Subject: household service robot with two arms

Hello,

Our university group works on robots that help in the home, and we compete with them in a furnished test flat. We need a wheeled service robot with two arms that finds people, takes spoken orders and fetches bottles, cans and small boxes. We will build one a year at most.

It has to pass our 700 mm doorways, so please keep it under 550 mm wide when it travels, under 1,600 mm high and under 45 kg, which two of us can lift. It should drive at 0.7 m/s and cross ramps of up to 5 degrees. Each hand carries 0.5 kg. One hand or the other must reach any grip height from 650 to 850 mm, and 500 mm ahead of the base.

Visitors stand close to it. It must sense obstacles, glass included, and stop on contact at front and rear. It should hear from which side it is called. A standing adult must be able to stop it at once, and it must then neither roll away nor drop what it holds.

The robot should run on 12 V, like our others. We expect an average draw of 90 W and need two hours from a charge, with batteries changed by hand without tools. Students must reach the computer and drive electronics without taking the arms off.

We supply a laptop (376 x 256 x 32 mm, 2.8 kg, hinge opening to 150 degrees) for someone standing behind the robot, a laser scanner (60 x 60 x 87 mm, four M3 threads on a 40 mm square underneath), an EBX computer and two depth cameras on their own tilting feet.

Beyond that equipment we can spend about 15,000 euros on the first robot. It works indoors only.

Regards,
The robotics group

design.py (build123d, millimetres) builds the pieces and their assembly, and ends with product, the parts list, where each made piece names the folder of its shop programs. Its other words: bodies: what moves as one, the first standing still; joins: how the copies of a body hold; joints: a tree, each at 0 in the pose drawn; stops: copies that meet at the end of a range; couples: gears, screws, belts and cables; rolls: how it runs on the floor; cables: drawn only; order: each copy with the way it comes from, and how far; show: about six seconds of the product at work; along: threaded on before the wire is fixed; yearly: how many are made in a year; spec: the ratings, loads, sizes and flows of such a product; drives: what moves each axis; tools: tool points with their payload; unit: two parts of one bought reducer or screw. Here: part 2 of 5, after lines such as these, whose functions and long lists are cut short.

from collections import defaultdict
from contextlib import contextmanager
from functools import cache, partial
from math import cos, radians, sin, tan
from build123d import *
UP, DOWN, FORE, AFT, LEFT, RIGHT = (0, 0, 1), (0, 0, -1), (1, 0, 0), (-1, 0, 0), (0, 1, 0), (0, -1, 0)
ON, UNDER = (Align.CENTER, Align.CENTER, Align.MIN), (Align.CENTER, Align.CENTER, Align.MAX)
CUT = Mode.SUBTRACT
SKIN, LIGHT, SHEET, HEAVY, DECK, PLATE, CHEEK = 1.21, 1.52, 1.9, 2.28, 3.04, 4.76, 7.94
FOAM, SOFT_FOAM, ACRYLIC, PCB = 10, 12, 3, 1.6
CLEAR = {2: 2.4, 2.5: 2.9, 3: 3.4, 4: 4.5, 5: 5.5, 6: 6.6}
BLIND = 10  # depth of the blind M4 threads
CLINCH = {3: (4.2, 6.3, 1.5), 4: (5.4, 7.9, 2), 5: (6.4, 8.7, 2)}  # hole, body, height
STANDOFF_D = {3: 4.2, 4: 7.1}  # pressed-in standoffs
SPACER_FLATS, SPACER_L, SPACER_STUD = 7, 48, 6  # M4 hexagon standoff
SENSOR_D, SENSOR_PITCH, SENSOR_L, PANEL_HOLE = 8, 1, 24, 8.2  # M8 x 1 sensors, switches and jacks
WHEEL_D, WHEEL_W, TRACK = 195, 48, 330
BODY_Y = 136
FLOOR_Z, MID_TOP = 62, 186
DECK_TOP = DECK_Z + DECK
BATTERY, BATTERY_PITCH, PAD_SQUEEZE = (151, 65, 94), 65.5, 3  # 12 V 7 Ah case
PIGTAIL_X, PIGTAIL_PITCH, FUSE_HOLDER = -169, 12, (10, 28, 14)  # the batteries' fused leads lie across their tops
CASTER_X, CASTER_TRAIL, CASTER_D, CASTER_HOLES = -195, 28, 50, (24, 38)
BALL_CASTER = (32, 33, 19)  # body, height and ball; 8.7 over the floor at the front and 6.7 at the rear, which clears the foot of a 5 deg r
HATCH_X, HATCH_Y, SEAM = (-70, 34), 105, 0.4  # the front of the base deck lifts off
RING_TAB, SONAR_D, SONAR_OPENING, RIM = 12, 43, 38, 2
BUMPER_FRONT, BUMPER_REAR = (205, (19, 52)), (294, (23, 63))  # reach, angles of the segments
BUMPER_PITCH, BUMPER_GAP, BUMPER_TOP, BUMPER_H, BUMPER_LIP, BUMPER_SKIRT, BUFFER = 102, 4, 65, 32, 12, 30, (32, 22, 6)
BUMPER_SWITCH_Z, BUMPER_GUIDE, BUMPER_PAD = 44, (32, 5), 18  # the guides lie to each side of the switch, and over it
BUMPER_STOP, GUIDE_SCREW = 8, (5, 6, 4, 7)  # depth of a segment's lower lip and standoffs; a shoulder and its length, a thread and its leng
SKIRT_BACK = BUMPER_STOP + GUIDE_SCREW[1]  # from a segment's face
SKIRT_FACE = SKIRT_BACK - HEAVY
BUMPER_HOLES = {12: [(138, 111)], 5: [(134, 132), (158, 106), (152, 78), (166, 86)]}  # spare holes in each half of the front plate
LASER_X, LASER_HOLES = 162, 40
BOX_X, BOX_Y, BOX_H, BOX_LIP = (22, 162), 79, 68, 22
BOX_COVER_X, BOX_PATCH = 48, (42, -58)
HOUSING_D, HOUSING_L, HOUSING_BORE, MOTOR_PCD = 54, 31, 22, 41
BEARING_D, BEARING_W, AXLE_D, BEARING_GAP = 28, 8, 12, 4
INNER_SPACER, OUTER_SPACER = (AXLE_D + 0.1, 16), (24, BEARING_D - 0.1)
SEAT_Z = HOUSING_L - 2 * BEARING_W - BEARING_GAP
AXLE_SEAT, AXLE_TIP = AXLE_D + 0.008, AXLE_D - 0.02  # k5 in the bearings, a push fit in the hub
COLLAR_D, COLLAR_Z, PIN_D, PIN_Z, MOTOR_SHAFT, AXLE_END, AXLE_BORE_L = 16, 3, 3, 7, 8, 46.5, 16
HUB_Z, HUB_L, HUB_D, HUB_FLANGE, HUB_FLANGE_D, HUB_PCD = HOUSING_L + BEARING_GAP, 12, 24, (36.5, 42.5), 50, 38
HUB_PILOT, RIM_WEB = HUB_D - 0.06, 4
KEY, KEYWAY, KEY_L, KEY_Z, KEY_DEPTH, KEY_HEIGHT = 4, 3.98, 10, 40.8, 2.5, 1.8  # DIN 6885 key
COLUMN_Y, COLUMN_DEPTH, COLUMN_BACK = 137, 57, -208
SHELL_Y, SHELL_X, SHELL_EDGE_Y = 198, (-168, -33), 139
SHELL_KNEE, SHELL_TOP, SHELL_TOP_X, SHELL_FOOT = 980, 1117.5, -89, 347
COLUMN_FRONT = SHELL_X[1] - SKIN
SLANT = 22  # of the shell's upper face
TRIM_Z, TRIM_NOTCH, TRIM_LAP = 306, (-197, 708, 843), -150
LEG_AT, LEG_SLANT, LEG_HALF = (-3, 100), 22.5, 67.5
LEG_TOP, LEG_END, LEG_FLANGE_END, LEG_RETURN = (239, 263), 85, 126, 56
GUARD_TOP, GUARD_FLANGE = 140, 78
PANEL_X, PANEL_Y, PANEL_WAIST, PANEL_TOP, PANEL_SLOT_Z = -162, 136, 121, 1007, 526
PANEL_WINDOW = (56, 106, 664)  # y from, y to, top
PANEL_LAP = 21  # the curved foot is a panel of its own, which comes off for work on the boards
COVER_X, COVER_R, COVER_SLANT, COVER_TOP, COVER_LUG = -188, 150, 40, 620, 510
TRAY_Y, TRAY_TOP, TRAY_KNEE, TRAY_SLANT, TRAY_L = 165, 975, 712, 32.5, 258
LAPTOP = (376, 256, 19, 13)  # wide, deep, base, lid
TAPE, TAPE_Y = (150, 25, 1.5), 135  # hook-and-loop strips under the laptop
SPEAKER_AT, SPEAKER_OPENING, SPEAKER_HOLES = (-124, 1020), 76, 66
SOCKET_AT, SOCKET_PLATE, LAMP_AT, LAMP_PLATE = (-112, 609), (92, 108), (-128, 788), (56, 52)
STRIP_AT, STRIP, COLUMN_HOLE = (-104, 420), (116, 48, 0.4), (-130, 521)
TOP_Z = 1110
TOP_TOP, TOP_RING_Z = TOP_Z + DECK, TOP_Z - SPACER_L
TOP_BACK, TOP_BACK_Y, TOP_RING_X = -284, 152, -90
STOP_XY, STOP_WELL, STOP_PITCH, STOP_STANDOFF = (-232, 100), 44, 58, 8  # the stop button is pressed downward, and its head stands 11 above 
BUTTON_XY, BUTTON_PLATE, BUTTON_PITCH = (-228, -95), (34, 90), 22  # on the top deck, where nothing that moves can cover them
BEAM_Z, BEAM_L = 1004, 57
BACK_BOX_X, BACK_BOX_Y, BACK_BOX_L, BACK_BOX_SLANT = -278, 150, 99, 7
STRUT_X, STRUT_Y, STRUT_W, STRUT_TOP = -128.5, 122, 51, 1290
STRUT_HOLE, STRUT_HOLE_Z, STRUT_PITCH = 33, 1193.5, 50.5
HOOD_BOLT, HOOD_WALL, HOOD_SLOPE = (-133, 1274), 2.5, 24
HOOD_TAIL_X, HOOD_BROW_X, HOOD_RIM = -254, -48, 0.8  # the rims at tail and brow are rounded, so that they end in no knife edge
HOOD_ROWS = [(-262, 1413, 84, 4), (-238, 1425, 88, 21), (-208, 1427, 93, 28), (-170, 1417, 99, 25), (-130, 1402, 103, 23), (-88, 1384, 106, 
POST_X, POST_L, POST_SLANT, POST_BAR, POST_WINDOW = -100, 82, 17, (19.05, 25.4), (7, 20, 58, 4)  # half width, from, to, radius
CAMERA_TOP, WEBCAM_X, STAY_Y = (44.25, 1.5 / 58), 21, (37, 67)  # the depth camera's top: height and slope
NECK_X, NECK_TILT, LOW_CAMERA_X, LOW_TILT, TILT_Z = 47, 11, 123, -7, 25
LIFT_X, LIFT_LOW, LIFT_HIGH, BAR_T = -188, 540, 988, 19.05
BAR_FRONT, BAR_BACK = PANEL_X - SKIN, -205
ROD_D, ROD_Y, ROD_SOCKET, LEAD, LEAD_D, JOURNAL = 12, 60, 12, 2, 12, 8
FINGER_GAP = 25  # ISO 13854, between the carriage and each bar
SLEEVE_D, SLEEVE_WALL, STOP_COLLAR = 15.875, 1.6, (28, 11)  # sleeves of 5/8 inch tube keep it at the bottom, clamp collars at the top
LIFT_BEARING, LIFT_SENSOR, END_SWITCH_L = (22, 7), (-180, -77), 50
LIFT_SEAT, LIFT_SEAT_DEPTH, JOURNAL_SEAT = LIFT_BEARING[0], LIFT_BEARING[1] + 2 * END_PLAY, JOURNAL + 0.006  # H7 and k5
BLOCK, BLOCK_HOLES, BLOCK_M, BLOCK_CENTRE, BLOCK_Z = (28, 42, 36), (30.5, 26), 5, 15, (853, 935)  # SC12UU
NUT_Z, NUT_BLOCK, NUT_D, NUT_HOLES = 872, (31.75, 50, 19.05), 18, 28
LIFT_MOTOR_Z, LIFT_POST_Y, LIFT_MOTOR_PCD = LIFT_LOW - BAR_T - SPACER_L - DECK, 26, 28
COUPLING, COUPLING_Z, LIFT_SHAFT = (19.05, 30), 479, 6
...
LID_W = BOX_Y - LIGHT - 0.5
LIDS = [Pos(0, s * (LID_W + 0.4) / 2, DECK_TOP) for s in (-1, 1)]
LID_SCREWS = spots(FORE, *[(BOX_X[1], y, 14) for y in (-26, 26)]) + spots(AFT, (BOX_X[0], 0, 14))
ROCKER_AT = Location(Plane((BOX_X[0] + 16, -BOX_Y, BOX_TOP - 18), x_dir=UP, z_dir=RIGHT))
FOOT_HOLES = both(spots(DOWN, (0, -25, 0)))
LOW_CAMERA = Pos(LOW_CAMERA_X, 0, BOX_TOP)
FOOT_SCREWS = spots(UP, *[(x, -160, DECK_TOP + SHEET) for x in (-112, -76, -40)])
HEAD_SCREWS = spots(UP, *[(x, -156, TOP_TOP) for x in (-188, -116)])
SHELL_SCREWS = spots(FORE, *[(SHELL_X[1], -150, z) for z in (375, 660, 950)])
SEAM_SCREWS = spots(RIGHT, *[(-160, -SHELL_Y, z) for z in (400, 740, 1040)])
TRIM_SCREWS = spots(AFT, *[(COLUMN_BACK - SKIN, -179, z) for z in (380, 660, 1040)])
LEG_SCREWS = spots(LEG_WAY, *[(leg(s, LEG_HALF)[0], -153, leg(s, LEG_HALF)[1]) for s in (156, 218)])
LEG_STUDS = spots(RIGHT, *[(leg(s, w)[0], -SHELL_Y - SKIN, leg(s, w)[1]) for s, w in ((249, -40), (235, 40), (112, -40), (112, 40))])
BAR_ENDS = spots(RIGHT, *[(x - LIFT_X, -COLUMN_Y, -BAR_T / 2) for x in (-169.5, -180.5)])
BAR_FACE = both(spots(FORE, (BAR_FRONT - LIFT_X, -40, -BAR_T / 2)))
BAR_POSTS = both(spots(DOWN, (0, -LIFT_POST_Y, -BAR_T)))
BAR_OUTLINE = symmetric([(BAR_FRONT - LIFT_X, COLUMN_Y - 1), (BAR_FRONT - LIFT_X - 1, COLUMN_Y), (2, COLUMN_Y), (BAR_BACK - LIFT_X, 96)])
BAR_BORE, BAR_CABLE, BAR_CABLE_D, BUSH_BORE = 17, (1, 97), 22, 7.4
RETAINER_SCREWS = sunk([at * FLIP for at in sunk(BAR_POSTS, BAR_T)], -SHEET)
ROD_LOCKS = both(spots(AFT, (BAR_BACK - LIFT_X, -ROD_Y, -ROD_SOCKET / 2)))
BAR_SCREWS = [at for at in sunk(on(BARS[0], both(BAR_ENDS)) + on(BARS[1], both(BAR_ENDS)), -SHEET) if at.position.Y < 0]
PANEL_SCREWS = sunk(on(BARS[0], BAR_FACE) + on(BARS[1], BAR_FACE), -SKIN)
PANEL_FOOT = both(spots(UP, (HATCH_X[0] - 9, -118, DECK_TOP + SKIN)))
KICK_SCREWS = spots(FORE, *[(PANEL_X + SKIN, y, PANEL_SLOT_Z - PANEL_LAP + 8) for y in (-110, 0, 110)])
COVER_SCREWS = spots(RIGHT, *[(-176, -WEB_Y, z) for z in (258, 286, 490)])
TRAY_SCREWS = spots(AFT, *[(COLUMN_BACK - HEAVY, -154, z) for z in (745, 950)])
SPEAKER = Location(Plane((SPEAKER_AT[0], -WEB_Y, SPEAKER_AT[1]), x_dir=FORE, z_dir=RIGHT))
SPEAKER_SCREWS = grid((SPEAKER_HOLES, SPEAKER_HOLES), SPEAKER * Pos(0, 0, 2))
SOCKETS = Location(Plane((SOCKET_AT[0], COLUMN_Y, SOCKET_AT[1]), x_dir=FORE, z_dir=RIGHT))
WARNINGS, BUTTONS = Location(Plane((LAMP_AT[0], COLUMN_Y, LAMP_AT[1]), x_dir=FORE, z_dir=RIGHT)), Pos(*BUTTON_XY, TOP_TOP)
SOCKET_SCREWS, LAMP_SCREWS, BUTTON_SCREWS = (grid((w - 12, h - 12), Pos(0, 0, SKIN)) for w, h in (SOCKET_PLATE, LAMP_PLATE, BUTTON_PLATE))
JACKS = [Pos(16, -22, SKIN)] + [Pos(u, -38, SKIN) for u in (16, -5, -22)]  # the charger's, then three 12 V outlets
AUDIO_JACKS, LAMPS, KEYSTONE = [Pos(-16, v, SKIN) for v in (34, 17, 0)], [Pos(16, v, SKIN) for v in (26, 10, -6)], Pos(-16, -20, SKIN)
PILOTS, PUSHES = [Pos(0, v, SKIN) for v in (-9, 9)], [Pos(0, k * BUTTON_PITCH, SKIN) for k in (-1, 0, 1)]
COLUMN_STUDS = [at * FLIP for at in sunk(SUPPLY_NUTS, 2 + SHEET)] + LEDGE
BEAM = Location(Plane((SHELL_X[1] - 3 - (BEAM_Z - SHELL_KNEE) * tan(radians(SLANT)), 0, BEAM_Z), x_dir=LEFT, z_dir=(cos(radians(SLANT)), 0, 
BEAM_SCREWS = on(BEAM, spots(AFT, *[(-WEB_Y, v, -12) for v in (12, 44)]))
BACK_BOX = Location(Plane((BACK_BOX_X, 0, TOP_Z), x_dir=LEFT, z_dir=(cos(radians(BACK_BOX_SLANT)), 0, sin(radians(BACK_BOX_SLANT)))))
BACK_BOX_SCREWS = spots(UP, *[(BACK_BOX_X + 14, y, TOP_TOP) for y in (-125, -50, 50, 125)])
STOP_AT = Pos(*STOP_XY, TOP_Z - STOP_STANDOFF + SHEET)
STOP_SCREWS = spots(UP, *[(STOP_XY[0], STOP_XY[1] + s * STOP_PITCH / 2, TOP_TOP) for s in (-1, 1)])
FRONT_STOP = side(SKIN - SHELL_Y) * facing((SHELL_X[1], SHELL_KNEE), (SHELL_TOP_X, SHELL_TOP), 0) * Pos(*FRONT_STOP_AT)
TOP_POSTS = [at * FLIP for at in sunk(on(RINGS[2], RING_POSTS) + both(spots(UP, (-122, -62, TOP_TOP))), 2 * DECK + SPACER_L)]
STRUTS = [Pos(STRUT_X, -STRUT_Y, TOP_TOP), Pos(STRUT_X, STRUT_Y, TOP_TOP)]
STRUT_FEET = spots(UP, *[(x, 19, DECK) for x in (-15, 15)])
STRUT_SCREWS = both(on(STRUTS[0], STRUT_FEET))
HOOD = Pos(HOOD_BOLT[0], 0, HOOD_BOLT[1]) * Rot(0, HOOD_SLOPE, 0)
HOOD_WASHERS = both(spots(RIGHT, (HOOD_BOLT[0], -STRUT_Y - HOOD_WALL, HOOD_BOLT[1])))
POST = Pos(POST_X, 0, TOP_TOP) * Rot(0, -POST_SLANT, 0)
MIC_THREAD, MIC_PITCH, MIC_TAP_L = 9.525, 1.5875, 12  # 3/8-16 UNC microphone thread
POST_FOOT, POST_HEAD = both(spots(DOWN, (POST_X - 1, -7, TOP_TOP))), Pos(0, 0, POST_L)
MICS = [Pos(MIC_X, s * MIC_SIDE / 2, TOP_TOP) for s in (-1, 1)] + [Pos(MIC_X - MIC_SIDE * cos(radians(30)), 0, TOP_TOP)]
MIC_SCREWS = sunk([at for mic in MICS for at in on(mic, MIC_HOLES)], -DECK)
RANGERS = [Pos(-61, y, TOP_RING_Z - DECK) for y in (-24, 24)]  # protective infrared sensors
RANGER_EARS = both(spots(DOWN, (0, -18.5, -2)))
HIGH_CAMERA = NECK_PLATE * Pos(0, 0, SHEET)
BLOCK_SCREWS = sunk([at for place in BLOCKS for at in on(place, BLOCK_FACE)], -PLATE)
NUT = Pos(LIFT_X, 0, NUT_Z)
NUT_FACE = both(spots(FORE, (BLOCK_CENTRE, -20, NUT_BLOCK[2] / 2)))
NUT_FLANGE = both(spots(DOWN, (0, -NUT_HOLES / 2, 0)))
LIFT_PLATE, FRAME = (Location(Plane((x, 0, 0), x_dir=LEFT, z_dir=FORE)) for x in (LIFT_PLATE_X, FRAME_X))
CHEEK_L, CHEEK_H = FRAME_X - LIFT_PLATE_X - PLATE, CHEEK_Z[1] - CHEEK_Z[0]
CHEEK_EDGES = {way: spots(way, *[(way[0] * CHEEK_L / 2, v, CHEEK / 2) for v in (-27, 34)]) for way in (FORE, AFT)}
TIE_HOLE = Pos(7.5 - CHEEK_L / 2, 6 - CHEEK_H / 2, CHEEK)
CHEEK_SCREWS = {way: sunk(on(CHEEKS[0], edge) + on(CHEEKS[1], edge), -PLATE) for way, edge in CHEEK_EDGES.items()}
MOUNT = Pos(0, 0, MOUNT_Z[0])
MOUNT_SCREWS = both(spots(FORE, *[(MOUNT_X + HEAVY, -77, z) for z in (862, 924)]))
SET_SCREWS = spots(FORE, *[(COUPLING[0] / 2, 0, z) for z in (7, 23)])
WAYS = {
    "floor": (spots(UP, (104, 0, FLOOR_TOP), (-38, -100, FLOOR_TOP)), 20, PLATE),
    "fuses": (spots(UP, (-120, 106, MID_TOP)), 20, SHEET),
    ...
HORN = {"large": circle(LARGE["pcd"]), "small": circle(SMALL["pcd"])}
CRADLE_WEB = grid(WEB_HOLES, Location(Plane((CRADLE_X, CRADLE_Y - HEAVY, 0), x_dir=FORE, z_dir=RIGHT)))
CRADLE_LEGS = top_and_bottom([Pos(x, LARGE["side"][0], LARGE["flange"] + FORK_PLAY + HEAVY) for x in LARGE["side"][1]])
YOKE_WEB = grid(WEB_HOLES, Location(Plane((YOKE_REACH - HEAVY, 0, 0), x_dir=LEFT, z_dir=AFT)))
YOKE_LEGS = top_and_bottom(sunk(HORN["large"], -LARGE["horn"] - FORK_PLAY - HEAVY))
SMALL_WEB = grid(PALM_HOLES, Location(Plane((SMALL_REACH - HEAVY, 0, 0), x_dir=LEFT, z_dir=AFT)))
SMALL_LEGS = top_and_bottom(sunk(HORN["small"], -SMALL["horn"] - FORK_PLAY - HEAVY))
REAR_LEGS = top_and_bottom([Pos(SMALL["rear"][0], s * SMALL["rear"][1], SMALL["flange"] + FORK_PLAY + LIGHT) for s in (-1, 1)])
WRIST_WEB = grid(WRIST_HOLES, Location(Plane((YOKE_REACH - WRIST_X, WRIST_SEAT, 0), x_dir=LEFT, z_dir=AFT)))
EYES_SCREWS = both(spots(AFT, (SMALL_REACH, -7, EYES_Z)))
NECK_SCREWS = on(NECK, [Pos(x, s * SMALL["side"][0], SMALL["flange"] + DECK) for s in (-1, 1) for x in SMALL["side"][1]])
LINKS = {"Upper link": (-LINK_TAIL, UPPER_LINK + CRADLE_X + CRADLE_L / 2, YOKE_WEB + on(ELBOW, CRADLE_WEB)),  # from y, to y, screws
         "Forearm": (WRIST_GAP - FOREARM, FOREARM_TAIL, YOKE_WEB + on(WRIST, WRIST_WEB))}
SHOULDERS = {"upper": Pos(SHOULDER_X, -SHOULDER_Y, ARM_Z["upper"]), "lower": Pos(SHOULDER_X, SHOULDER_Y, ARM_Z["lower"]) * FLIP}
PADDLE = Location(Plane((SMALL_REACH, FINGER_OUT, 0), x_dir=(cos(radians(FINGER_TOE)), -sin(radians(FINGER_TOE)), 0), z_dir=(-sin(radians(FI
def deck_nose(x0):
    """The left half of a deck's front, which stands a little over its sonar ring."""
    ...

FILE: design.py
def make_bumper_plate(end):
    """Drawn pointing forward; the rear one is turned round."""
    reach, home = (BUMPER_FRONT, AT_BUMPER) if end == "front" else (BUMPER_REAR, AT_BUMPER * TURN)
    rim = shifted(bumper_corners(*reach), [SKIRT_FACE] * 6, closed=False)
    rim[0], rim[-1] = (tuple(Vector(a) + (Vector(b) - Vector(a)).normalized() * (4 if end == "front" else 1.5))[:2] for a, b in (rim[:2], rim[:-3:-1]))
    inner = [(82, 192), (100, 178), (100, 138), (76, 114, 5), (76, 0)] if end == "front" else [(136, 118), (136, 66, 5), (200, 66), (252, 45, 40), (252, 0)]
    end_walls = {5: (-BUMPER_SKIRT, 4, 16), 13: (-BUMPER_SKIRT, 16, 4)} if end == "rear" else {}
    with BuildPart() as plate:
        pan(rim + symmetric(inner[:-1]), HEAVY, {k: (-BUMPER_SKIRT, 3, 3) for k in range(5)} | end_walls)
        for face in on(Location() if end == "front" else TURN, bumper_faces(*reach)):
            holes(sunk([face], SKIRT_FACE - 1), PANEL_HOLE, home)
            holes(on(face, BUMPER_GUIDES), CLEAR[GUIDE_SCREW[0]], home)
        holes(BUMPER_SCREWS[end], CLINCH[4][0], home)
        if end == "front":
            holes(SHELF_SCREWS, CLINCH[4][0], home)
            holes(LASER_SCREWS, CLEAR[3], home)
            holes(WAYS["floor"][0][:1], WAYS["floor"][1] + 6, home)
            for d, spare in BUMPER_HOLES.items():
                holes(both([Pos(x, y, HEAVY) for x, y in spare]), d)
        holes(ANTI_TIP_STUDS[end], 6, home)
    return plate.part


def make_bumper_segment():
    """Origin on its face, before the switch; y up. Its lower lip lands on the skirt."""
    top = BUMPER_TOP - BUMPER_SWITCH_Z
    half, low = (BUMPER_PITCH - BUMPER_GAP) / 2, top - BUMPER_H
    with BuildPart() as segment:
        extrude(strip([(top, -BUMPER_LIP), (top, 0), (low, 0), (low, -BUMPER_STOP)], LIGHT, Plane.YZ), half, both=True)
        for s in (-1, 1):  # the lips are mitred to clear their neighbours
            extrude(outline([(s * half, -2 * LIGHT), (s * half, -BUMPER_LIP), (s * (half - 5), -BUMPER_LIP)], Plane.XZ), top, both=True, mode=CUT)
        holes(sunk(BUMPER_GUIDES, SKIRT_BACK - 2 * LIGHT), STANDOFF_D[GUIDE_SCREW[2]])
    return segment.part


def make_bumper_pad():
    """The segment's spring, round its standoff"""
    with BuildPart() as pad:
        block(-BUMPER_PAD / 2, BUMPER_PAD / 2, -BUMPER_PAD / 2, BUMPER_PAD / 2, 0, SOFT_FOAM, 2)
        Hole(4.5)
    return pad.part


def make_laser_shelf():
    home = Pos(LASER_X, 0, FLOOR_Z)
    with BuildPart() as shelf:
        block(-30, 27, -47, 47, 0, PLATE, 4)
        holes(LASER_SCREWS, CLEAR[3], home)
        holes(SHELF_SCREWS, CLEAR[4], home)
    return shelf.part


def make_box_tray():
    """Holds the 12 V converter and the USB hub"""
    home = Pos(0, 0, DECK_TOP)
    with BuildPart() as tray:
        pan(oblong(BOX_X[0] + LIGHT, BOX_X[1] - LIGHT, -BOX_Y, BOX_Y), LIGHT, {0: (BOX_H, 0.5, 0.5), 1: (BOX_LIP, 1, 1), 2: (BOX_H, 0.5, 0.5), 3: (BOX_LIP, 1, 1)})
        holes(on(LIDS[0], LID_SCREWS) + on(LIDS[1], LID_SCREWS), CLINCH[3][0], home)
        holes(BOX_SCREWS, CLEAR[3], home)
        holes(*WAYS["box"][:2], home)
        with Locations(home.inverse() * ROCKER_AT):
            Box(19.2, 12.9, 6, mode=CUT)
    return tray.part


def make_box_side_cover():
    """The black cover on the box's right side, ahead of the rocker; drawn in x and z."""
    with BuildPart() as cover:
        block(BOX_COVER_X, BOX_X[1], 1, BOX_H, 0, ACRYLIC, 3)
    return cover.part


def make_box_lid(hand):
    home = LIDS[hand == "left"]
    with BuildPart() as lid:
        extrude(strip([(BOX_X[1], 1), (BOX_X[1], BOX_H), (BOX_X[0], BOX_H), (BOX_X[0], 1)], LIGHT, Plane.XZ), LID_W / 2, both=True)
        holes(LID_SCREWS, CLEAR[3])
        holes(sunk(on(LOW_CAMERA, FOOT_HOLES), -LIGHT), CLEAR[3], home)
        if hand == "right":
            holes(*WAYS["lid"][:2], home)
    return lid.part


# ---------------------------------------------------------------- wheel drive, along z from the side wall

def make_bearing_housing():
    """Takes the motor's pilot and two 6001 bearings"""
    bore, seat, r = HOUSING_BORE / 2, BEARING_D / 2, HOUSING_D / 2
    with BuildPart() as housing:
        spin([(bore + 0.5, 0), (r - 0.5, 0), (r, 0.5), (r, HOUSING_L - 0.5), (r - 0.5, HOUSING_L), (seat + 0.5, HOUSING_L), (seat, HOUSING_L - 0.5), (seat, SEAT_Z), (bore, SEAT_Z), (bore, 0.5)])
        holes(HOUSING_HOLES, CLEAR[4], depth=HOUSING_L)
        holes(PUNCH_HOLE, 6, depth=HOUSING_D)  # way for the cross pin and its punch
    return housing.part


def make_axle():
    """Bored for the motor's shaft"""
    seat, tip, collar = AXLE_SEAT / 2, AXLE_TIP / 2, COLLAR_D / 2
    with BuildPart() as axle:
        spin([(0, COLLAR_Z), (collar - 0.5, COLLAR_Z), (collar, COLLAR_Z + 0.5), (collar, SEAT_Z), (seat, SEAT_Z), (seat, HOUSING_L), (tip, HOUSING_L),
              (tip, AXLE_END - 0.5), (tip - 0.5, AXLE_END), (0, AXLE_END)])
        holes(spots(DOWN, (0, 0, COLLAR_Z)), MOTOR_SHAFT, depth=AXLE_BORE_L)
        tapped(spots(UP, (0, 0, AXLE_END)), 4, BLIND)
        holes(PIN_HOLE, PIN_D, depth=COLLAR_D)
        with BuildSketch(Plane((AXLE_D / 2 - KEY_DEPTH, 0, KEY_Z), x_dir=UP, z_dir=FORE)):
            SlotOverall(KEY_L, KEYWAY)
        extrude(amount=KEY, mode=CUT)
    return axle.part


def make_inner_spacer():
    with BuildPart() as spacer:
        spin(oblong(INNER_SPACER[0] / 2, INNER_SPACER[1] / 2, 0, BEARING_GAP))
    return spacer.part


def make_outer_spacer():
    with BuildPart() as spacer:
        spin(oblong(OUTER_SPACER[0] / 2, OUTER_SPACER[1] / 2, 0, BEARING_GAP))
    return spacer.part


def make_bearing_retainer():
    with BuildPart() as retainer:
        Cylinder(HOUSING_D / 2, SHEET, align=ON)
        Hole(HUB_D / 2 + 0.5)
        holes(circle(MOTOR_PCD, Pos(0, 0, SHEET)), CLEAR[4])
    return retainer.part


def make_wheel_hub():
    """Keyed to the axle; its pilot centres the rim"""
    bore, r, flange, end = AXLE_D / 2, HUB_PILOT / 2, HUB_FLANGE_D / 2, HUB_Z + HUB_L
    with BuildPart() as hub:
        spin([(bore + 0.5, HUB_Z), (r, HUB_Z), (r, HUB_FLANGE[0]), (flange, HUB_FLANGE[0]), (flange, HUB_FLANGE[1]), (r, HUB_FLANGE[1]), (r, end - 0.5), (r - 0.5, end), (bore, end), (bore, HUB_Z + 0.5)])
        block(0, bore + KEY_HEIGHT, -KEY / 2, KEY / 2, HUB_Z, end, mode=CUT)
        holes(HUB_SCREWS, 5, depth=12)
    return hub.part


# ---------------------------------------------------------------- torso; side pieces are drawn in x and z, for the right side

def make_column(hand):
    home, w = side(-COLUMN_Y), LEG_HALF - SKIN
    s_at_z = (DECK_TOP - leg(0, w)[1]) / cos(radians(LEG_SLANT))
    s_at_x = (leg(0, w)[0] - COLUMN_FRONT) / sin(radians(LEG_SLANT))
    top_x = COLUMN_FRONT - 1 - (TOP_Z - SHELL_KNEE) * tan(radians(SLANT))
    corners = [(-190, DECK_TOP), leg(s_at_z, w), leg(s_at_x, w), (COLUMN_FRONT, SHELL_KNEE - 3), (top_x, TOP_Z), (COLUMN_BACK, TOP_Z), (COLUMN_BACK, TRIM_Z), (-190, TRIM_Z)]
    with BuildPart() as column:
        pan(corners, SHEET, {0: (38, 66, 9), 1: (34, 18, 8), 2: (COLUMN_DEPTH, 10, 10), 4: (32, 12, 2), 5: (COLUMN_DEPTH, 2, 0)})
        holes(FOOT_SCREWS, CLEAR[5], home)
        holes(HEAD_SCREWS + TRAY_SCREWS, CLINCH[4][0], home)
        holes(SHELL_SCREWS + TRIM_SCREWS + LEG_SCREWS + SPEAKER_SCREWS, CLINCH[3][0], home)
        holes(BAR_SCREWS, CLEAR[4], home)
        holes(COVER_SCREWS + BEAM_SCREWS, CLEAR[3], home)
        holes([SPEAKER], SPEAKER_OPENING, home)
        holes(COLUMN_STUDS, 3, home)
        holes([Pos(*COLUMN_HOLE, SHEET)], 6)
        for way in ("column foot", "column head"):
            holes(*WAYS[way][:2], home)
        if hand == "left":
            mirror(about=Plane.XY, mode=Mode.REPLACE)
            holes(on(SOCKETS, SOCKET_SCREWS) + on(WARNINGS, LAMP_SCREWS), CLINCH[3][0], side(COLUMN_Y))
            for (x, z), (wide, high) in ((SOCKET_AT, (64, 92)), (LAMP_AT, (24, 36))):
                block(x - wide / 2, x + wide / 2, z - high / 2, z + high / 2, -SHEET, 0, 4, CUT)
    return column.part


def make_socket_plate():
    with BuildPart() as plate:
        block(-SOCKET_PLATE[0] / 2, SOCKET_PLATE[0] / 2, -SOCKET_PLATE[1] / 2, SOCKET_PLATE[1] / 2, 0, SKIN, 3)
        holes(SOCKET_SCREWS, CLEAR[3])
        holes(JACKS + AUDIO_JACKS + LAMPS, PANEL_HOLE)
        with Locations(KEYSTONE):
            Box(16, 14.6, 4, mode=CUT)  # keystone opening
    return plate.part


def panel_plate(size, fixings, parts):
    with BuildPart() as plate:
        block(-size[0] / 2, size[0] / 2, -size[1] / 2, size[1] / 2, 0, SKIN, 3)
        holes(fixings, CLEAR[3])
        holes(parts, PANEL_HOLE)
    return plate.part


def make_lamp_plate():
    """The left cheek passes over it, so it carries nothing that a finger has to reach."""
    return panel_plate(LAMP_PLATE, LAMP_SCREWS, PILOTS)


def make_button_plate():
    """Motors on, reset and brake release, across the top deck from the stop button"""
    return panel_plate(BUTTON_PLATE, BUTTON_SCREWS, PUSHES)


def make_centre_panel():
    """The carriage's cheeks run in the gaps at its edges."""
    face = Plane.YZ.offset(PANEL_X - SKIN)
    with BuildPart() as panel:
        extrude(outline(oblong(-PANEL_WAIST, PANEL_WAIST, PANEL_SLOT_Z - PANEL_LAP, PANEL_TOP), face), SKIN)
        extrude(outline(oblong(*PANEL_WINDOW[:2], PANEL_SLOT_Z, PANEL_WINDOW[2], 3), face), SKIN, mode=CUT)
        holes(PANEL_SCREWS, CLEAR[4])
        holes(KICK_SCREWS, CLINCH[3][0])
    return panel.part


def make_kick_panel():
    """With the hatch off, it is drawn forward after five screws and uncovers the power and controller boards.
    The audio interface and the rear sonar board under it come out the same way; torso, lift and arms stay in place."""
    foot, x = DECK_TOP + SKIN, PANEL_X + SKIN
    with BuildPart() as panel:
        extrude(strip([(HATCH_X[0] - 1, foot), (-88, foot), (-140, 305, 110), (x, 470, 300), (x, PANEL_SLOT_Z)], SKIN, Plane.XZ), PANEL_Y, both=True)
        holes(PANEL_FOOT + KICK_SCREWS, CLEAR[3])
    return panel.part


def make_rear_cover():
    apex = COVER_X - COLUMN_Y * tan(radians(COVER_SLANT))
    with BuildPart() as cover:
        extrude(strip(symmetric([(COVER_X + 21, COLUMN_Y), (COVER_X, COLUMN_Y), (apex, 0, COVER_R)]), SKIN), COVER_TOP - DECK_TOP)
        for s in (-1, 1):  # above the lugs the edge is cut back, clear of the lift
            corner = Pos(COVER_X, s * COLUMN_Y, COVER_LUG - DECK_TOP) * Rot(0, 0, -s * COVER_SLANT)
            with Locations(corner):
                Box(40, 2 * 16, COVER_TOP, align=ON, mode=CUT)
        holes(both(COVER_SCREWS), CLINCH[3][0], Pos(0, 0, DECK_TOP))
    return cover.part


TRAY = Location(Plane((COLUMN_BACK - HEAVY, 0, TRAY_KNEE), x_dir=(-sin(radians(TRAY_SLANT)), 0, -cos(radians(TRAY_SLANT))), z_dir=(-cos(radians(TRAY_SLANT)), 0, sin(radians(TRAY_SLANT)))))
LAPTOP_AT = TRAY * Pos(0, 0, TAPE[2])


def make_laptop_tray():
    x = COLUMN_BACK - HEAVY
    low, lip = ((TRAY * Pos(TRAY_L, 0, h)).position for h in (0, LAPTOP[2]))
    with BuildPart() as tray:
        extrude(strip([(x, TRAY_TOP), (x, TRAY_KNEE), (low.X, low.Z), (lip.X, lip.Z)], HEAVY, Plane.XZ), TRAY_Y, both=True)
        window = [(109, TRAY_KNEE + 10, 5), (109, TRAY_KNEE + 60, 5), (135, TRAY_KNEE + 90, 5), (135, TRAY_TOP - 30, 5)]
        extrude(outline(window + [(-y, z, r) for y, z, r in window[::-1]], Plane.YZ.offset(x)), HEAVY, mode=CUT)
        extrude(outline(oblong(45, TRAY_L - 26, -115, 115, 20), Plane(TRAY)), -HEAVY, mode=CUT)  # air for the laptop
        holes(both(TRAY_SCREWS), CLEAR[4])
    return tray.part


def make_side_shell(hand):
    home, (back, front) = side(-SHELL_Y + SKIN), SHELL_X
    reach = SHELL_EDGE_Y - SHELL_Y
    corners = [leg(241, 3 - LEG_HALF), (front, 326), (front, SHELL_KNEE), (SHELL_TOP_X, SHELL_TOP), (back, SHELL_TOP), (back, 319)]
    slant = facing(corners[2], corners[3], 0)
    with BuildPart() as shell:
        pan(corners, SKIN, {1: (reach, SHELL_FOOT - 326, 0.3), 2: (reach, 0.3, 0.3), 3: (reach, 0.3, 0)})
        holes(SHELL_SCREWS + SEAM_SCREWS + LEG_STUDS[:2], CLEAR[3], home)
        if hand == "right":
            holes([FRONT_STOP], 22.3, home)
        with Locations(slant * Pos(22, -31)):  # loudspeaker grille
            with GridLocations(7, 5.5, 12, 8):
                Cylinder(1.25, SKIN, align=UNDER, mode=CUT)
        if hand == "left":
            mirror(about=Plane.XY, mode=Mode.REPLACE)
    return shell.part


def make_rear_trim(hand):
    home, back = side(-SHELL_Y + 2 * SKIN), COLUMN_BACK - SKIN
    with BuildPart() as trim:
        pan(oblong(back, TRIM_LAP, TRIM_Z, TOP_TOP), SKIN, {3: (-28,)})
        block(back - 5, TRIM_NOTCH[0], *TRIM_NOTCH[1:], -30, 5, 3, CUT)  # room for the laptop's plugs
        holes(TRIM_SCREWS, CLEAR[3], home)
        holes(SEAM_SCREWS, CLINCH[3][0], home)
        if hand == "left":
            mirror(about=Plane.XY, mode=Mode.REPLACE)
    return trim.part


def make_leg_shell(hand):
    home = side(-SHELL_Y)
    corners = [(*leg(LEG_END, -LEG_HALF), 2), leg(LEG_END, LEG_HALF), leg(LEG_TOP[0], LEG_HALF), leg(LEG_TOP[1], -LEG_HALF)]
    with BuildPart() as shell:
        pan(corners, SKIN, {1: (-LEG_RETURN, LEG_FLANGE_END - LEG_END, 0.5)})
        holes(LEG_SCREWS, CLEAR[3], home)
        holes(LEG_STUDS, 3, home)
        if hand == "left":
            mirror(about=Plane.XY, mode=Mode.REPLACE)
    return shell.part


def make_wheel_guard(hand):
    home, front, back = side(-SHELL_Y + SKIN), LEG_HALF - SKIN, 1.5 - LEG_HALF
    r = (front - 2 * SKIN - back) / 2
    with BuildPart() as guard:
        pan([(*leg(-r, back), r), (*leg(-r, front), r), leg(GUARD_TOP, front), leg(GUARD_TOP, back)], SKIN, {1: (SKIN - LEG_RETURN, r + GUARD_FLANGE, 0)})
        holes(LEG_STUDS[2:], CLEAR[3], home)
        if hand == "left":
            mirror(about=Plane.XY, mode=Mode.REPLACE)
    return guard.part


def make_cross_beam():
    with BuildPart() as beam:
        pan(oblong(-COLUMN_Y, COLUMN_Y, 0, BEAM_L), SKIN, {1: (-21,), 3: (-21,)})
        holes(both(BEAM_SCREWS), CLINCH[3][0], BEAM * Pos(0, 0, -SKIN))
        block(-50, 50, 26, BEAM_L + 10, 0, SKIN, 5, CUT)  # window for the infrared sensors
        with Locations((-108, 30, 0), (108, 30, 0)):  # loudspeaker vents
            with GridLocations(7, 7, 5, 5):
                Cylinder(1.5, SKIN, align=ON, mode=CUT)
    return beam.part


# ---------------------------------------------------------------- head

def make_top_deck():
    edge = BODY_Y + RIM
    with BuildPart() as deck:
        extrude(outline(symmetric(deck_nose(TOP_RING_X) + [(-98, edge, 2), (-98, 168, 4), (-205, 168, 4), (-205, TOP_BACK_Y, 2), (TOP_BACK, TOP_BACK_Y, 12)])), DECK)
        holes(both(HEAD_SCREWS) + sunk(POST_FOOT, -DECK), CLEAR[4], AT_TOP)
        holes(STRUT_SCREWS + sunk(TOP_POSTS, DECK + SPACER_L), CLINCH[4][0], AT_TOP)
        holes([Pos(*STOP_XY, TOP_TOP)], STOP_WELL, AT_TOP)
        holes(on(BUTTONS, BUTTON_SCREWS), CLINCH[3][0], AT_TOP)
        block(BUTTON_XY[0] - 9, BUTTON_XY[0] + 9, BUTTON_XY[1] - BUTTON_PITCH - 9, BUTTON_XY[1] + BUTTON_PITCH + 9, 0, DECK, 4, CUT)
        holes(BACK_BOX_SCREWS + MIC_SCREWS + STOP_SCREWS, CLEAR[3], AT_TOP)
        holes(NECK_SCREWS, CLEAR[2], AT_TOP)
        block(NECK_X - 33, NECK_X + 12, -11.5, 11.5, 0, DECK, 2, CUT)  # the pan servo's horn
        holes(sunk(on(HIGH_CAMERA, FOOT_HOLES), -10), 8, AT_TOP)  # way for a driver
        holes(*WAYS["top deck"][:2], AT_TOP)
        holes(MICS, 8, AT_TOP)
    return deck.part

def make_stop_plate():
    """Hangs under the top deck and carries the stop button"""
    with BuildPart() as plate:
        block(-17, 17, -STOP_PITCH / 2 - 7, STOP_PITCH / 2 + 7, -SHEET, 0, 5)
        Hole(22.3 / 2)  # IEC 60947-5-1
        holes(sunk(STOP_SCREWS, TOP_TOP - STOP_AT.position.Z), CLINCH[3][0], STOP_AT)
    return plate.part


def make_sonar_floor():
    home = Pos(0, 0, -DECK)
    whole = RINGS[2] * home
    with BuildPart() as floor:
        extrude(outline(RING), DECK)
        with Locations(*on(home.inverse(), RING_TABS)):
            Box(RING_TAB + 0.3, 10, 2 * LIGHT + 0.2, mode=CUT)
        holes(TOP_POSTS, CLEAR[4], whole)
        holes(sunk(RING_CLEATS, -DECK), CLEAR[3], whole)
        holes(BOARD_SCREWS["top sonar"], CLINCH[3][0], whole, 12)
        holes(on(RANGERS[0], RANGER_EARS) + on(RANGERS[1], RANGER_EARS), 3, whole)
        holes(sunk(BEAMS, DECK_TOP - TOP_RING_Z), SENSOR_D, whole)
        holes(*WAYS["sonar floor"][:2], whole)
    return floor.part


def make_back_box():
    """Drawn on its slanted rear face: x across, y up that face from the deck, z forward."""
    seen = Plane(BACK_BOX.inverse() * side(0))
    with BuildPart() as box:
        pan(oblong(-BACK_BOX_Y, BACK_BOX_Y, -BACK_BOX_L, 0), SHEET, {1: (72, 0, 2), 2: (23, 2, 2, 90 + BACK_BOX_SLANT), 3: (72, 2, 0)})
        butt = COLUMN_BACK - 0.2  # the sides prop the deck's overhang against the columns
        trim = [(butt, TOP_Z - 2), (butt, 1016), (-235, 1021), (-258, 1012), (-258, 1000), (-190, 1000), (-190, TOP_Z + 15), (-262, TOP_Z + 15), (-262, TOP_Z - 2)]
        for s in (-1, 1):
            extrude(outline(trim, seen.offset(s * BACK_BOX_Y)), 2, both=True, mode=CUT)
        holes(BACK_BOX_SCREWS, CLINCH[3][0], BACK_BOX)
    return box.part


def make_strut(hand):
    """Origin under its outer face."""
    half, top = STRUT_W / 2, STRUT_TOP - TOP_TOP
    with BuildPart() as strut:
        extrude(strip([(0, top), (0, 0), (28, 0)], DECK, Plane.YZ), half, both=True)
        extrude(outline([(-half, -1), (half, -1), (half, top, half), (-half, top, half)], Plane.XZ), 30, both=True, mode=Mode.INTERSECT)
        holes(spots(RIGHT, *[(0, 0, STRUT_HOLE_Z - TOP_TOP + k * STRUT_PITCH) for k in (-1, 0, 1)]), STRUT_HOLE)
        holes(HOOD_WASHERS[:1], CLEAR[6], STRUTS[0])
        holes(STRUT_FEET, CLEAR[4])
        if hand == "left":
            mirror(about=Plane.XZ, mode=Mode.REPLACE)
    return strut.part


def hood_section(x, shoulder, wide, crest, wall):
    """Across the hood: upright ears, sloping sides, shoulders and a crest; with wall, the room under it."""
    ear, top, y = STRUT_Y + HOOD_WALL - wall, shoulder - 1.15 * wall, wide - wall
    half = [(ear, 1292), (y + 0.66 * (ear - y), 1292 + 0.5 * (top - 1292)), (y, top - 20), (y - 24, top - 2), (50 - wall / 2, top + 3), (30 - wall / 2, top + 0.78 * crest)]
    arch = [Vector(x, y, z) for y, z in half + [(0, top + crest)] + [(-y, z) for y, z in half[::-1]]]
    feet = [p - Vector(0, 0, 45 + wall) for p in (arch[-1], arch[0])]
    return HOOD.inverse() * Wire([Edge.make_spline(arch, [Vector(0, 0, 45), Vector(0, 0, -45)], parameters=list(range(len(arch))), scale=False), *Wire.make_polygon([arch[-1], *feet, arch[0]], close=False).edges()])


def make_hood():
    """Origin between its two bolts, x along its crest."""
    seen, above = Plane(HOOD.inverse() * side(0)), Plane(HOOD.inverse() * Pos(0, 0, 1230))
    with BuildPart() as hood:
        add(Solid.make_loft([hood_section(*row, 0) for row in HOOD_ROWS]))
        add(Solid.make_loft([hood_section(*row, HOOD_WALL) for row in HOOD_ROWS]), mode=CUT)
        extrude(outline(symmetric([(-2, 16, 40), (-26, 62, 60), (-58, 86), (-58, 135), (HOOD_TAIL_X, 135)]), above), 240, mode=Mode.INTERSECT)
        ears = [(-270, 1424), (-200, 1377, 70), (-171, 1320, 90), (-165, 1268, 10), (-152, 1262), (-106, 1257, 4), (-96, 1300, 60), (-80, 1338, 50), (HOOD_BROW_X, 1372), (HOOD_BROW_X, 1235), (-270, 1235)]
        for s in (-1, 1):
            extrude(outline(ears, seen.offset(s * 105)), 35, both=True, mode=CUT)
        fillet([e for e in hood.edges().filter_by(GeomType.BSPLINE) if not HOOD_TAIL_X + 0.1 < seen.to_local_coords(e @ 0.5).X < HOOD_BROW_X - 0.1], HOOD_RIM)
        holes(sunk(HOOD_WASHERS, -1), CLEAR[6], HOOD)
    return hood.part


def make_microphone_post():
    """Leans back; its foot is mitred."""
    deep, wide = POST_BAR
    rise = deep / 2 * tan(radians(POST_SLANT))
    with BuildPart() as post:
        extrude(outline([(-deep / 2, rise), (deep / 2, -rise), (deep / 2, POST_L), (-deep / 2, POST_L)], Plane.XZ), wide / 2, both=True)
        extrude(outline(oblong(-POST_WINDOW[0], *POST_WINDOW), Plane.YZ), deep, both=True, mode=CUT)
        tapped(POST_FOOT, 4, BLIND, POST)
        tapped([POST_HEAD], MIC_THREAD, MIC_TAP_L, pitch=MIC_PITCH)
    return post.part


def make_webcam_stay():
    """Props the webcam's head; drawn in the depth camera's frame."""
    with BuildPart() as stay:
        extrude(strip([camera_top(-6), camera_top(WEBCAM_X), (WEBCAM_X, 110)], SKIN, Plane.XZ.offset(-STAY_Y[0])), STAY_Y[1] - STAY_Y[0], dir=LEFT)
    return stay.part


def make_neck_plate():
    """Between the pan servo's horn and the camera's foot"""
    with BuildPart() as plate:
        block(-31, 31, -34, 34, 0, SHEET, 8)
        Hole((SMALL["pilot"] + FORK_PLAY) / 2)
        holes(sunk(HORN["small"], -SHEET), CLEAR[2])
        holes(FOOT_HOLES, CLEAR[3])
    return plate.part


# ---------------------------------------------------------------- lift and carriage

def make_lift_bar():
    """End bar of the lift; z = 0 is the face toward the carriage"""
    with BuildPart() as bar:
        extrude(outline(BAR_OUTLINE), -BAR_T)
        holes([Location()], LIFT_SEAT, depth=LIFT_SEAT_DEPTH)
        holes([Location()], BAR_BORE, depth=BAR_T)
        holes(both([Pos(0, ROD_Y)]), ROD_D, depth=ROD_SOCKET)
        holes(ROD_LOCKS, 4, depth=LIFT_X - BAR_BACK)
        holes([Pos(LIFT_SENSOR[0] - LIFT_X, LIFT_SENSOR[1])], SENSOR_D, depth=BAR_T)
        holes(both([Pos(BAR_CABLE)]), BAR_CABLE_D, depth=BAR_T)
        tapped(both(BAR_ENDS) + BAR_FACE, 4, BLIND)
        holes(BAR_POSTS, 4, depth=BAR_T)
    return bar.part


def make_lift_retainer():
    """Shuts a bearing of the lead screw in"""
    with BuildPart() as retainer:
        block(-14, 14, -LIFT_POST_Y - 7, LIFT_POST_Y + 7, 0, SHEET, 6)
        Hole(9)
        holes(RETAINER_SCREWS, CLEAR[4])
    return retainer.part


def make_stop_sleeve():
    """Lies round a guide rod on the lower bar"""
    with BuildPart() as sleeve:
        spin(oblong(SLEEVE_D / 2 - SLEEVE_WALL, SLEEVE_D / 2, 0, FINGER_GAP))
    return sleeve.part


def make_nut_block():
    """Joins the lead nut to the lift plate"""
    deep, wide, high = NUT_BLOCK
    with BuildPart() as nut_block:
        block(BLOCK_CENTRE - deep, BLOCK_CENTRE, -wide / 2, wide / 2, 0, high)
        Hole(NUT_D / 2)
        holes(NUT_FLANGE, 3, depth=high)
        tapped(NUT_FACE, 4, BLIND)
    return nut_block.part


def make_lift_motor_plate():
    with BuildPart() as plate:
        block(-18, 18, -34, 34, 0, DECK, 6)
        Hole(7)
        holes(circle(LIFT_MOTOR_PCD, Pos(0, 0, DECK)), CLEAR[3])
        holes(BAR_POSTS, CLEAR[4], Pos(0, 0, -BAR_T))
    return plate.part


def make_coupling():
    """Sleeve between the lift motor and the lead screw"""
    r, length = COUPLING[0] / 2, COUPLING[1]
    with BuildPart() as coupling:
        spin([(LIFT_SHAFT / 2, 0), (r, 0), (r, length), (JOURNAL / 2, length), (JOURNAL / 2, length / 2), (LIFT_SHAFT / 2, length / 2)])
        holes(SET_SCREWS, 4, depth=r)
    return coupling.part


def make_lift_plate():
    """Runs behind the centre panel; drawn in y and z. It is solid where it passes the panel's window"""
    reach, wing = BLOCK[2] / 2 - 0.2, CHEEK_Z[0] + 5  # the bushing blocks meet the stops first, and the wings clear the cables under the cheeks
    half = [(84, BLOCK_Z[0] - reach, 4), (84, wing, 6), (CARRIAGE_Y, wing, 2), (CARRIAGE_Y, BLOCK_Z[1] + reach, 2)]
    with BuildPart() as plate:
        extrude(outline(half + [(-y, z, r) for y, z, r in half[::-1]]), PLATE)
        holes(BLOCK_SCREWS, CLEAR[BLOCK_M], LIFT_PLATE)
        holes(CHEEK_SCREWS[AFT] + sunk(on(NUT, NUT_FACE), -PLATE), CLEAR[4], LIFT_PLATE)
        for z0, z1 in ((-27, -7), (28, 65)):
            block(-32, 32, NUT_Z + z0, NUT_Z + z1, 0, PLATE, 6, CUT)
    return plate.part


def make_cheek():
    with BuildPart() as cheek:
        block(-CHEEK_L / 2, CHEEK_L / 2, -CHEEK_H / 2, CHEEK_H / 2, 0, CHEEK)
        block(-CHEEK_ARCH[0], CHEEK_ARCH[0], -CHEEK_H, CHEEK_ARCH[1] - sum(CHEEK_Z) / 2, 0, CHEEK, 8, CUT)
        holes([TIE_HOLE], CLEAR[4], depth=CHEEK)
        tapped(CHEEK_EDGES[FORE] + CHEEK_EDGES[AFT], 4, BLIND)
    return cheek.part


def make_carriage_frame():
    """Drawn in y and z."""
    half = [(FRAME_Y, MOUNT_Z[0], 4), (FRAME_Y, CHEEK_Z[0], 6), (CARRIAGE_Y, CHEEK_Z[0], 2), (CARRIAGE_Y, FRAME_TOP, 2)]
    with BuildPart() as frame:
        extrude(outline(half + [(-y, z, r) for y, z, r in half[::-1]]), PLATE)
        holes(CHEEK_SCREWS[FORE], CLEAR[4], FRAME)
        holes(sunk(MOUNT_SCREWS, SPACER_L), 4, FRAME)
        holes(BOARD_SCREWS["servo"], CLINCH[3][0], FRAME, 12)
        for s in (-1, 1):
            block(s * 30, s * 66, 872, 950, 0, PLATE, 5, CUT)
            block(s * 90, s * 114, 880, 955, 0, PLATE, 5, CUT)
        block(-66, 66, 820, 852, 0, PLATE, 5, CUT)
    return frame.part


def make_arm_mount():
    half = [*MOUNT_NOSE[::-1], (MOUNT_X + HEAVY, MOUNT_Y), (MOUNT_X + HEAVY, FRAME_Y)]
    with BuildPart() as mount:
        extrude(strip([(x, -y) for x, y in half[::-1]] + half, HEAVY), MOUNT_Z[1] - MOUNT_Z[0])
        holes(MOUNT_SCREWS, CLEAR[4], MOUNT)
        holes([at for shoulder in SHOULDERS.values() for at in on(shoulder, CRADLE_WEB)], CLINCH[3][0], MOUNT)
        holes(both(spots(RIGHT, *[(x, -MOUNT_Y, z) for x, z in MOUNT_HOLES])), 7, MOUNT)
        holes(spots(FORE, (MOUNT_NOSE[1][0], 0, MOUNT_NOSE_HOLE)), 5, MOUNT)
    return mount.part


# ---------------------------------------------------------------- arms; each piece has its servo's axis as z

def make_servo_cradle():
    """Grips a large servo's flanges from the side."""
    high, tip = LARGE["flange"] + FORK_PLAY + HEAVY, 13.4
    with BuildPart() as cradle:
        extrude(strip([(tip, -high), (CRADLE_Y, -high), (CRADLE_Y, high), (tip, high)], HEAVY, Plane.YZ.offset(CRADLE_X)), CRADLE_L / 2, both=True)
        holes(CRADLE_WEB, CLEAR[3])
        holes(CRADLE_LEGS, CLEAR[2.5])
    return cradle.part


def yoke(servo, reach, t, wide, web, legs):
    """Grips horn and idler; their pilots slide down flared slots and stop on the axis."""
    high, r, seat = servo["horn"] + FORK_PLAY + t, wide / 2, (servo["pilot"] + FORK_PLAY) / 2
    with BuildPart() as part:
        extrude(strip([(-r, -high), (reach, -high), (reach, high), (-r, high)], t, Plane.XZ), r, both=True)
        extrude(outline([(-r, -r, r), (reach + 1, -r), (reach + 1, r), (-r, r, r)]), high + 1, both=True, mode=Mode.INTERSECT)
        Hole(seat)
        extrude(outline(symmetric([(0, seat), (4 - r, seat), (-r - 1, seat + 2.5)])), high + 1, both=True, mode=CUT)
        holes(web, CLEAR[3])
        holes(legs, CLEAR[servo["m"]])
    return part.part


def make_large_yoke():
    return yoke(LARGE, YOKE_REACH, HEAVY, 30, YOKE_WEB, YOKE_LEGS)


def make_small_yoke():
    return yoke(SMALL, SMALL_REACH, HEAVY, 24, SMALL_WEB, SMALL_LEGS)


def make_link(name):
    """A length of tube that lies on the yoke's web. Its elbow end is mitred, so that the two mouths open outward and the lead loops round free."""
    (deep, high), (y0, y1, pattern) = TUBE, LINKS[name]
    short = YOKE_REACH + deep * (name == "Forearm")
    with BuildPart() as tube:
        with BuildSketch(Plane.XZ.offset(-y0)):
            with Locations((YOKE_REACH + deep / 2, 0)):
                Rectangle(deep, high)
                Rectangle(deep - 2 * TUBE_WALL, high - 2 * TUBE_WALL, mode=CUT)
        extrude(amount=y0 - y1)
        extrude(outline([(YOKE_REACH, y1), (YOKE_REACH + deep, y1), (short, y1 - deep)]), high, both=True, mode=CUT)
        holes(pattern, CLEAR[3], depth=6)
    return tube.part


def make_nut_plate():
    """Glued inside a link, between its narrow walls; takes four screws"""
    with BuildPart() as plate:
        block(-NUT_PLATE[0] / 2, NUT_PLATE[0] / 2, -NUT_PLATE[1] / 2, NUT_PLATE[1] / 2, -DECK, 0, 2)
        holes(grid(WEB_HOLES), 3)
    return plate.part


def make_link_cap():
    """Origin in the tube's end; z points into the tube."""
    x, y = TUBE[0] / 2, TUBE[1] / 2
    with BuildPart() as cap:
        block(-x - 1, x + 1, -y - 1.5, y + 1.5, -3, 0, 1.5)
        block(-x + TUBE_WALL + 0.15, x - TUBE_WALL - 0.15, -y + TUBE_WALL + 0.15, y - TUBE_WALL - 0.15, 0, 6, 1)
        block(-3, 3, -15, -2, -3, 6, 1.5, CUT)  # passes the servo lead's plug
    return cap.part


def rear_bracket(y0, y1):
    """The channel that grips small servos by their rear flanges."""
    high, tip = SMALL["flange"] + FORK_PLAY + LIGHT, SMALL["rear"][0] + 3.3
    extrude(strip([(tip, high), (-BRACKET_X - LIGHT, high), (-BRACKET_X - LIGHT, -high), (tip, -high)], LIGHT, Plane.XZ.offset(-y0)), y1 - y0, dir=LEFT)


def make_wrist_bracket():
    """The channel runs on into the forearm's tube"""
    with BuildPart() as bracket:
        rear_bracket(-SMALL["half"], WRIST_SEAT + WRIST_HOLES[0] / 2 + 7)
        holes(WRIST_WEB, CLINCH[3][0])
        holes(REAR_LEGS, CLEAR[2])
    return bracket.part


def make_palm():
    """Origin between the two finger axes."""
    with BuildPart() as palm:
        rear_bracket(-FINGER_Y - SMALL["half"], FINGER_Y + SMALL["half"])
        holes(SMALL_WEB, CLINCH[3][0], Pos(FINGER_X, 0))
        holes(on(Pos(0, FINGER_Y), REAR_LEGS) + on(Pos(0, -FINGER_Y), REAR_LEGS), CLEAR[2])
    return palm.part


def make_sensor_bracket():
    """Clamped between yoke and palm; carries the infrared eyes above the hand."""
    with BuildPart() as bracket:
        extrude(outline(oblong(-12, 12, -14, EYES_Z + 17, 3), Plane.YZ.offset(SMALL_REACH)), LIGHT)
        holes(SMALL_WEB + EYES_SCREWS, CLEAR[3])
    return bracket.part


def paddle(start, grow):
    return symmetric([(FINGER_L + grow, 13 + grow, 18), (135, 29 + grow, 60), (75, 33 + grow, 250), (PAD_START, 28 + grow), *([(start, 28 + grow)] if start < PAD_START else [])])


def make_finger():
    """Origin on its servo's axis; +y is away from the other finger."""
    tip = (PADDLE * Pos(FINGER_L, 0)).position
    with BuildPart() as finger:
        extrude(strip([(tip.X, tip.Y), (SMALL_REACH, FINGER_OUT), (SMALL_REACH, -12)], SHEET), 35, both=True)
        extrude(outline(paddle(-10, 0), Plane(PADDLE)), 45, both=True, mode=Mode.INTERSECT)
        holes(SMALL_WEB, CLINCH[3][0])
    return finger.part


def make_finger_pad():
    with BuildPart() as pad:
        extrude(outline(paddle(PAD_START, 2)), FOAM)
    return pad.part


def make_board(size):
    with BuildPart() as board:
        block(-size[0] / 2, size[0] / 2, -size[1] / 2, size[1] / 2, 0, PCB)
        holes(board_holes(size, Pos(0, 0, PCB)), 3.2)
    return board.part


# ---------------------------------------------------------------- bought parts

def make_screw(kind, m, length):
    """ISO 7380 button screws, ISO 4762 cap screws and ISO 4026 set screws."""
    head, high, key = {"ISO7380": {3: (5.7, 1.65, 2), 4: (7.6, 2.2, 2.5), 5: (9.5, 2.75, 3), 6: (10.5, 3.3, 4)},
                       "ISO4762": {2: (3.8, 2, 1.5), 2.5: (4.5, 2.5, 2)}, "ISO4026": {4: (4, 0, 2)}}[kind][m]
    crown = {"ISO7380": [(head / 2, 0), (head / 2, 0.15 * high), (0.42 * head, 0.55 * high), (0.23 * head, high)], "ISO4762": [(head / 2, 0), (head / 2, high)], "ISO4026": []}[kind]
    with BuildPart() as screw:
        spin([(0, -length), (0.38 * m, -length), (m / 2, 0.12 * m - length), (m / 2, 0), *crown, (0, high)])
        with BuildSketch(Plane.XY.offset(high)):
            RegularPolygon(key / 2, 6, major_radius=False)
        extrude(amount=-0.4 * m, mode=CUT)
    return screw.part


def make_shoulder_screw():
    """The underside of its head lies on z = 0."""
    d, length, m, thread = GUIDE_SCREW
    with BuildPart() as screw:
        spin([(0, -length - thread), (0.38 * m, -length - thread), (m / 2, 0.12 * m - length - thread), (m / 2, -length), (d / 2, -length), (d / 2, 0), (4.5, 0), (4.5, 3.5), (4, 4), (0, 4)])
        with BuildSketch(Plane.XY.offset(4)):
            RegularPolygon(1.25, 6, major_radius=False)
        extrude(amount=-2.5, mode=CUT)
    return screw.part


def make_turned(*profile):
    """Nuts, studs, rings and rods that are plain bodies of revolution."""
    with BuildPart() as part:
        spin(list(profile))
    return part.part


def make_clinch_nut(m):
    hole, body, high = CLINCH[m]
    return make_turned((m / 2, -0.9), (hole / 2, -0.9), (hole / 2, 0), (body / 2, 0), (body / 2, high), (m / 2, high))


def make_grommet(hole, t, bore):
    """For a sheet that lies under z = 0."""
    r = hole / 2
    return make_turned((bore / 2, 1.5), (r + 1.5, 1.5, 0.7), (r + 1.5, 0), (r, 0), (r, -t), (r + 0.8, -t), (r - 0.5, -t - 1.8), (bore / 2, -t - 1.8))


def make_spacer():
    """Hexagon standoff; its stud lies under z = 0."""
    with BuildPart() as spacer:
        with BuildSketch():
            RegularPolygon(SPACER_FLATS / 2, 6, major_radius=False)
        extrude(amount=SPACER_L)
        spin([(0, 0), (2, 0), (2, LEAD_IN - SPACER_STUD), (2 - LEAD_IN, -SPACER_STUD), (0, -SPACER_STUD)])
        tapped([Pos(0, 0, SPACER_L)], 4, BLIND)
    return spacer.part


def make_ring(bore, outside, high):
    return make_turned(*oblong(bore / 2, outside / 2, 0, high))


def make_nut(m, flats, high):
    with BuildPart() as nut:
        with BuildSketch():
            RegularPolygon(flats / 2, 6, major_radius=False)
            Circle(m / 2, mode=CUT)
        extrude(amount=high)
    return nut.part


def make_lock_nut(m, flats, thread, high):
    """ISO 7040, with a nylon ring."""
    with BuildPart() as nut:
        add(make_nut(m, flats, thread))
        spin([(m / 2, thread), (0.47 * flats, thread), (0.4 * flats, high), (m / 2, high)])
    return nut.part


def make_key():
    with BuildPart() as key:
        with BuildSketch(Plane((AXLE_D / 2 - KEY_DEPTH, 0, KEY_Z), x_dir=UP, z_dir=FORE)):
            SlotOverall(KEY_L, KEY)
        extrude(amount=KEY)
    return key.part


def make_gearmotor(d, gearbox, motor, encoder, pilot, shaft, pcd, m, brake=None):
    """Gearbox, motor, encoder and brake below the mounting face."""
    end = -gearbox - motor - encoder
    with BuildPart() as unit:
        spin([(0, end), (0.33 * d, end), (0.33 * d, -gearbox - motor), (0.4 * d, -gearbox - motor), (0.4 * d, -gearbox), (d / 2, -gearbox), (d / 2, 0), (pilot[0] / 2, 0), (pilot[0] / 2, pilot[1]), (0, pilot[1])])
        if brake:
            spin(oblong(0, brake[0] / 2, end - brake[1], end))
        holes([Pos(0, 0, pilot[1])], shaft + 0.1, depth=pilot[1] + 15)
        holes(circle(pcd), m, depth=9)
    return unit.part


def make_motor_shaft(d, length, flat_from=None, pin_at=None):
    """With a flat, or with a cross hole."""
    with BuildPart() as shaft:
        spin([(0, -14.9), (d / 2 - 0.01, -14.9), (d / 2 - 0.01, length - 0.5), (d / 2 - 0.5, length), (0, length)])
        if flat_from:
            block(d / 2 - 0.5, d, -d, d, flat_from, length, mode=CUT)
        else:
            holes(spots(FORE, (d / 2, 0, pin_at)), PIN_D, depth=d)
    return shaft.part


def make_tyre():
    """Origin at the side wall, like the rest of the drive."""
    mid, half, r = TRACK / 2 - BODY_Y, WHEEL_W / 2, WHEEL_D / 2
    with BuildPart() as tyre:
        spin([(60, mid - 19), (72, mid - half, 10), (r - 8, mid - half, 9), (r - 2.5, mid - 11, 20), (r - 2.5, mid + 11, 20), (r - 8, mid + half, 9), (72, mid + half, 10), (60, mid + 19)])
        for across, top, lean, phase in ((0, r, 0, 0), (-8.5, r - 0.5, 5, 4.5), (8.5, r - 0.5, -5, 4.5), (-17, r - 2.8, 24, 0), (17, r - 2.8, -24, 0)):
            with Locations(*[Rot(0, 0, phase + 9 * k) * Pos(top, 0, mid + across) * Rot(0, 90 + lean, 0) * Rot(0, 0, 45) for k in range(40)]):
                Box(7, 7, 5, align=UNDER)
    return tyre.part


def make_wheel_rim():
    mid, (inner, outer) = TRACK / 2 - BODY_Y, (HUB_FLANGE[1], HUB_FLANGE[1] + RIM_WEB)
    with BuildPart() as rim:
        spin([(HUB_D / 2, inner), (55, inner), (56, mid - 19), (60, mid - 19), (60, mid + 19), (54, mid + 19), (52, outer), (HUB_D / 2, outer)])
        holes(HUB_SCREWS, CLEAR[5])
    return rim.part


def make_caster_plate():
    with BuildPart() as plate:
        block(-18, 18, -25, 25, -2, 0, 4)
        spin([(0, -2), (14, -2), (14, -6), (4, -6), (4, -8.2), (7, -8.2), (7, -9.7), (0, -9.7)])
        holes(grid(CASTER_HOLES), CLEAR[4])
    return plate.part


def make_caster_fork():
    axle = CASTER_D / 2 - FLOOR_Z
    with BuildPart() as fork:
        extrude(outline([(14, -6.1), (-20, -6.1), (-CASTER_TRAIL - 8, axle - 7, 7), (-CASTER_TRAIL + 6, axle - 7, 7), (14, -12)], Plane.XZ), 13, both=True)
        block(-CASTER_TRAIL - 20, 20, -11, 11, axle - 10, -8.1, mode=CUT)
        Hole(4.05)
        with Locations(Pos(-CASTER_TRAIL, 0, axle) * Rot(90, 0, 0)):
            Cylinder(3, 24)
    return fork.part


def make_caster_wheel():
    return make_turned((3.05, -10.8), (8, -10.8), (10, -9), (CASTER_D / 2, -9, 5), (CASTER_D / 2, 9, 5), (10, 9), (8, 10.8), (3.05, 10.8))


def make_ball_caster():
    """Hangs from z = 0 by its stud. Its ball is drawn as one with its cup"""
    d, high, ball = BALL_CASTER
    with BuildPart() as caster:
        spin([(0, 10), (2.4, 10), (3, 9.4), (3, 0), (d / 2, 0, 2), (d / 2, 12 - high, 3), (ball / 2 + 1, 6 - high), (0, 6 - high)])
        with Locations((0, 0, ball / 2 - high)):
            Sphere(ball / 2)
    return caster.part


def make_battery():
    long, wide, high = BATTERY
    with BuildPart() as battery:
        block(-long / 2, long / 2, -wide / 2, wide / 2, 0, high, 3)
        fillet(battery.edges().group_by(Axis.Z)[0], 2)
        for y in (-22, 22):  # 4.8 mm tabs
            block(8 - long / 2, 20 - long / 2, y - 2.4, y + 2.4, high, high + 5)
    return battery.part


def make_fuse_holder():
    """In a battery's plus lead, which runs along y; the fuse stands under its cap."""
    deep, long, high = FUSE_HOLDER
    with BuildPart() as holder:
        block(-deep / 2, deep / 2, -long / 2, long / 2, 0, high - 5, 2)
        block(1 - deep / 2, deep / 2 - 1, -8, 8, high - 5, high, 1.5)
    return holder.part
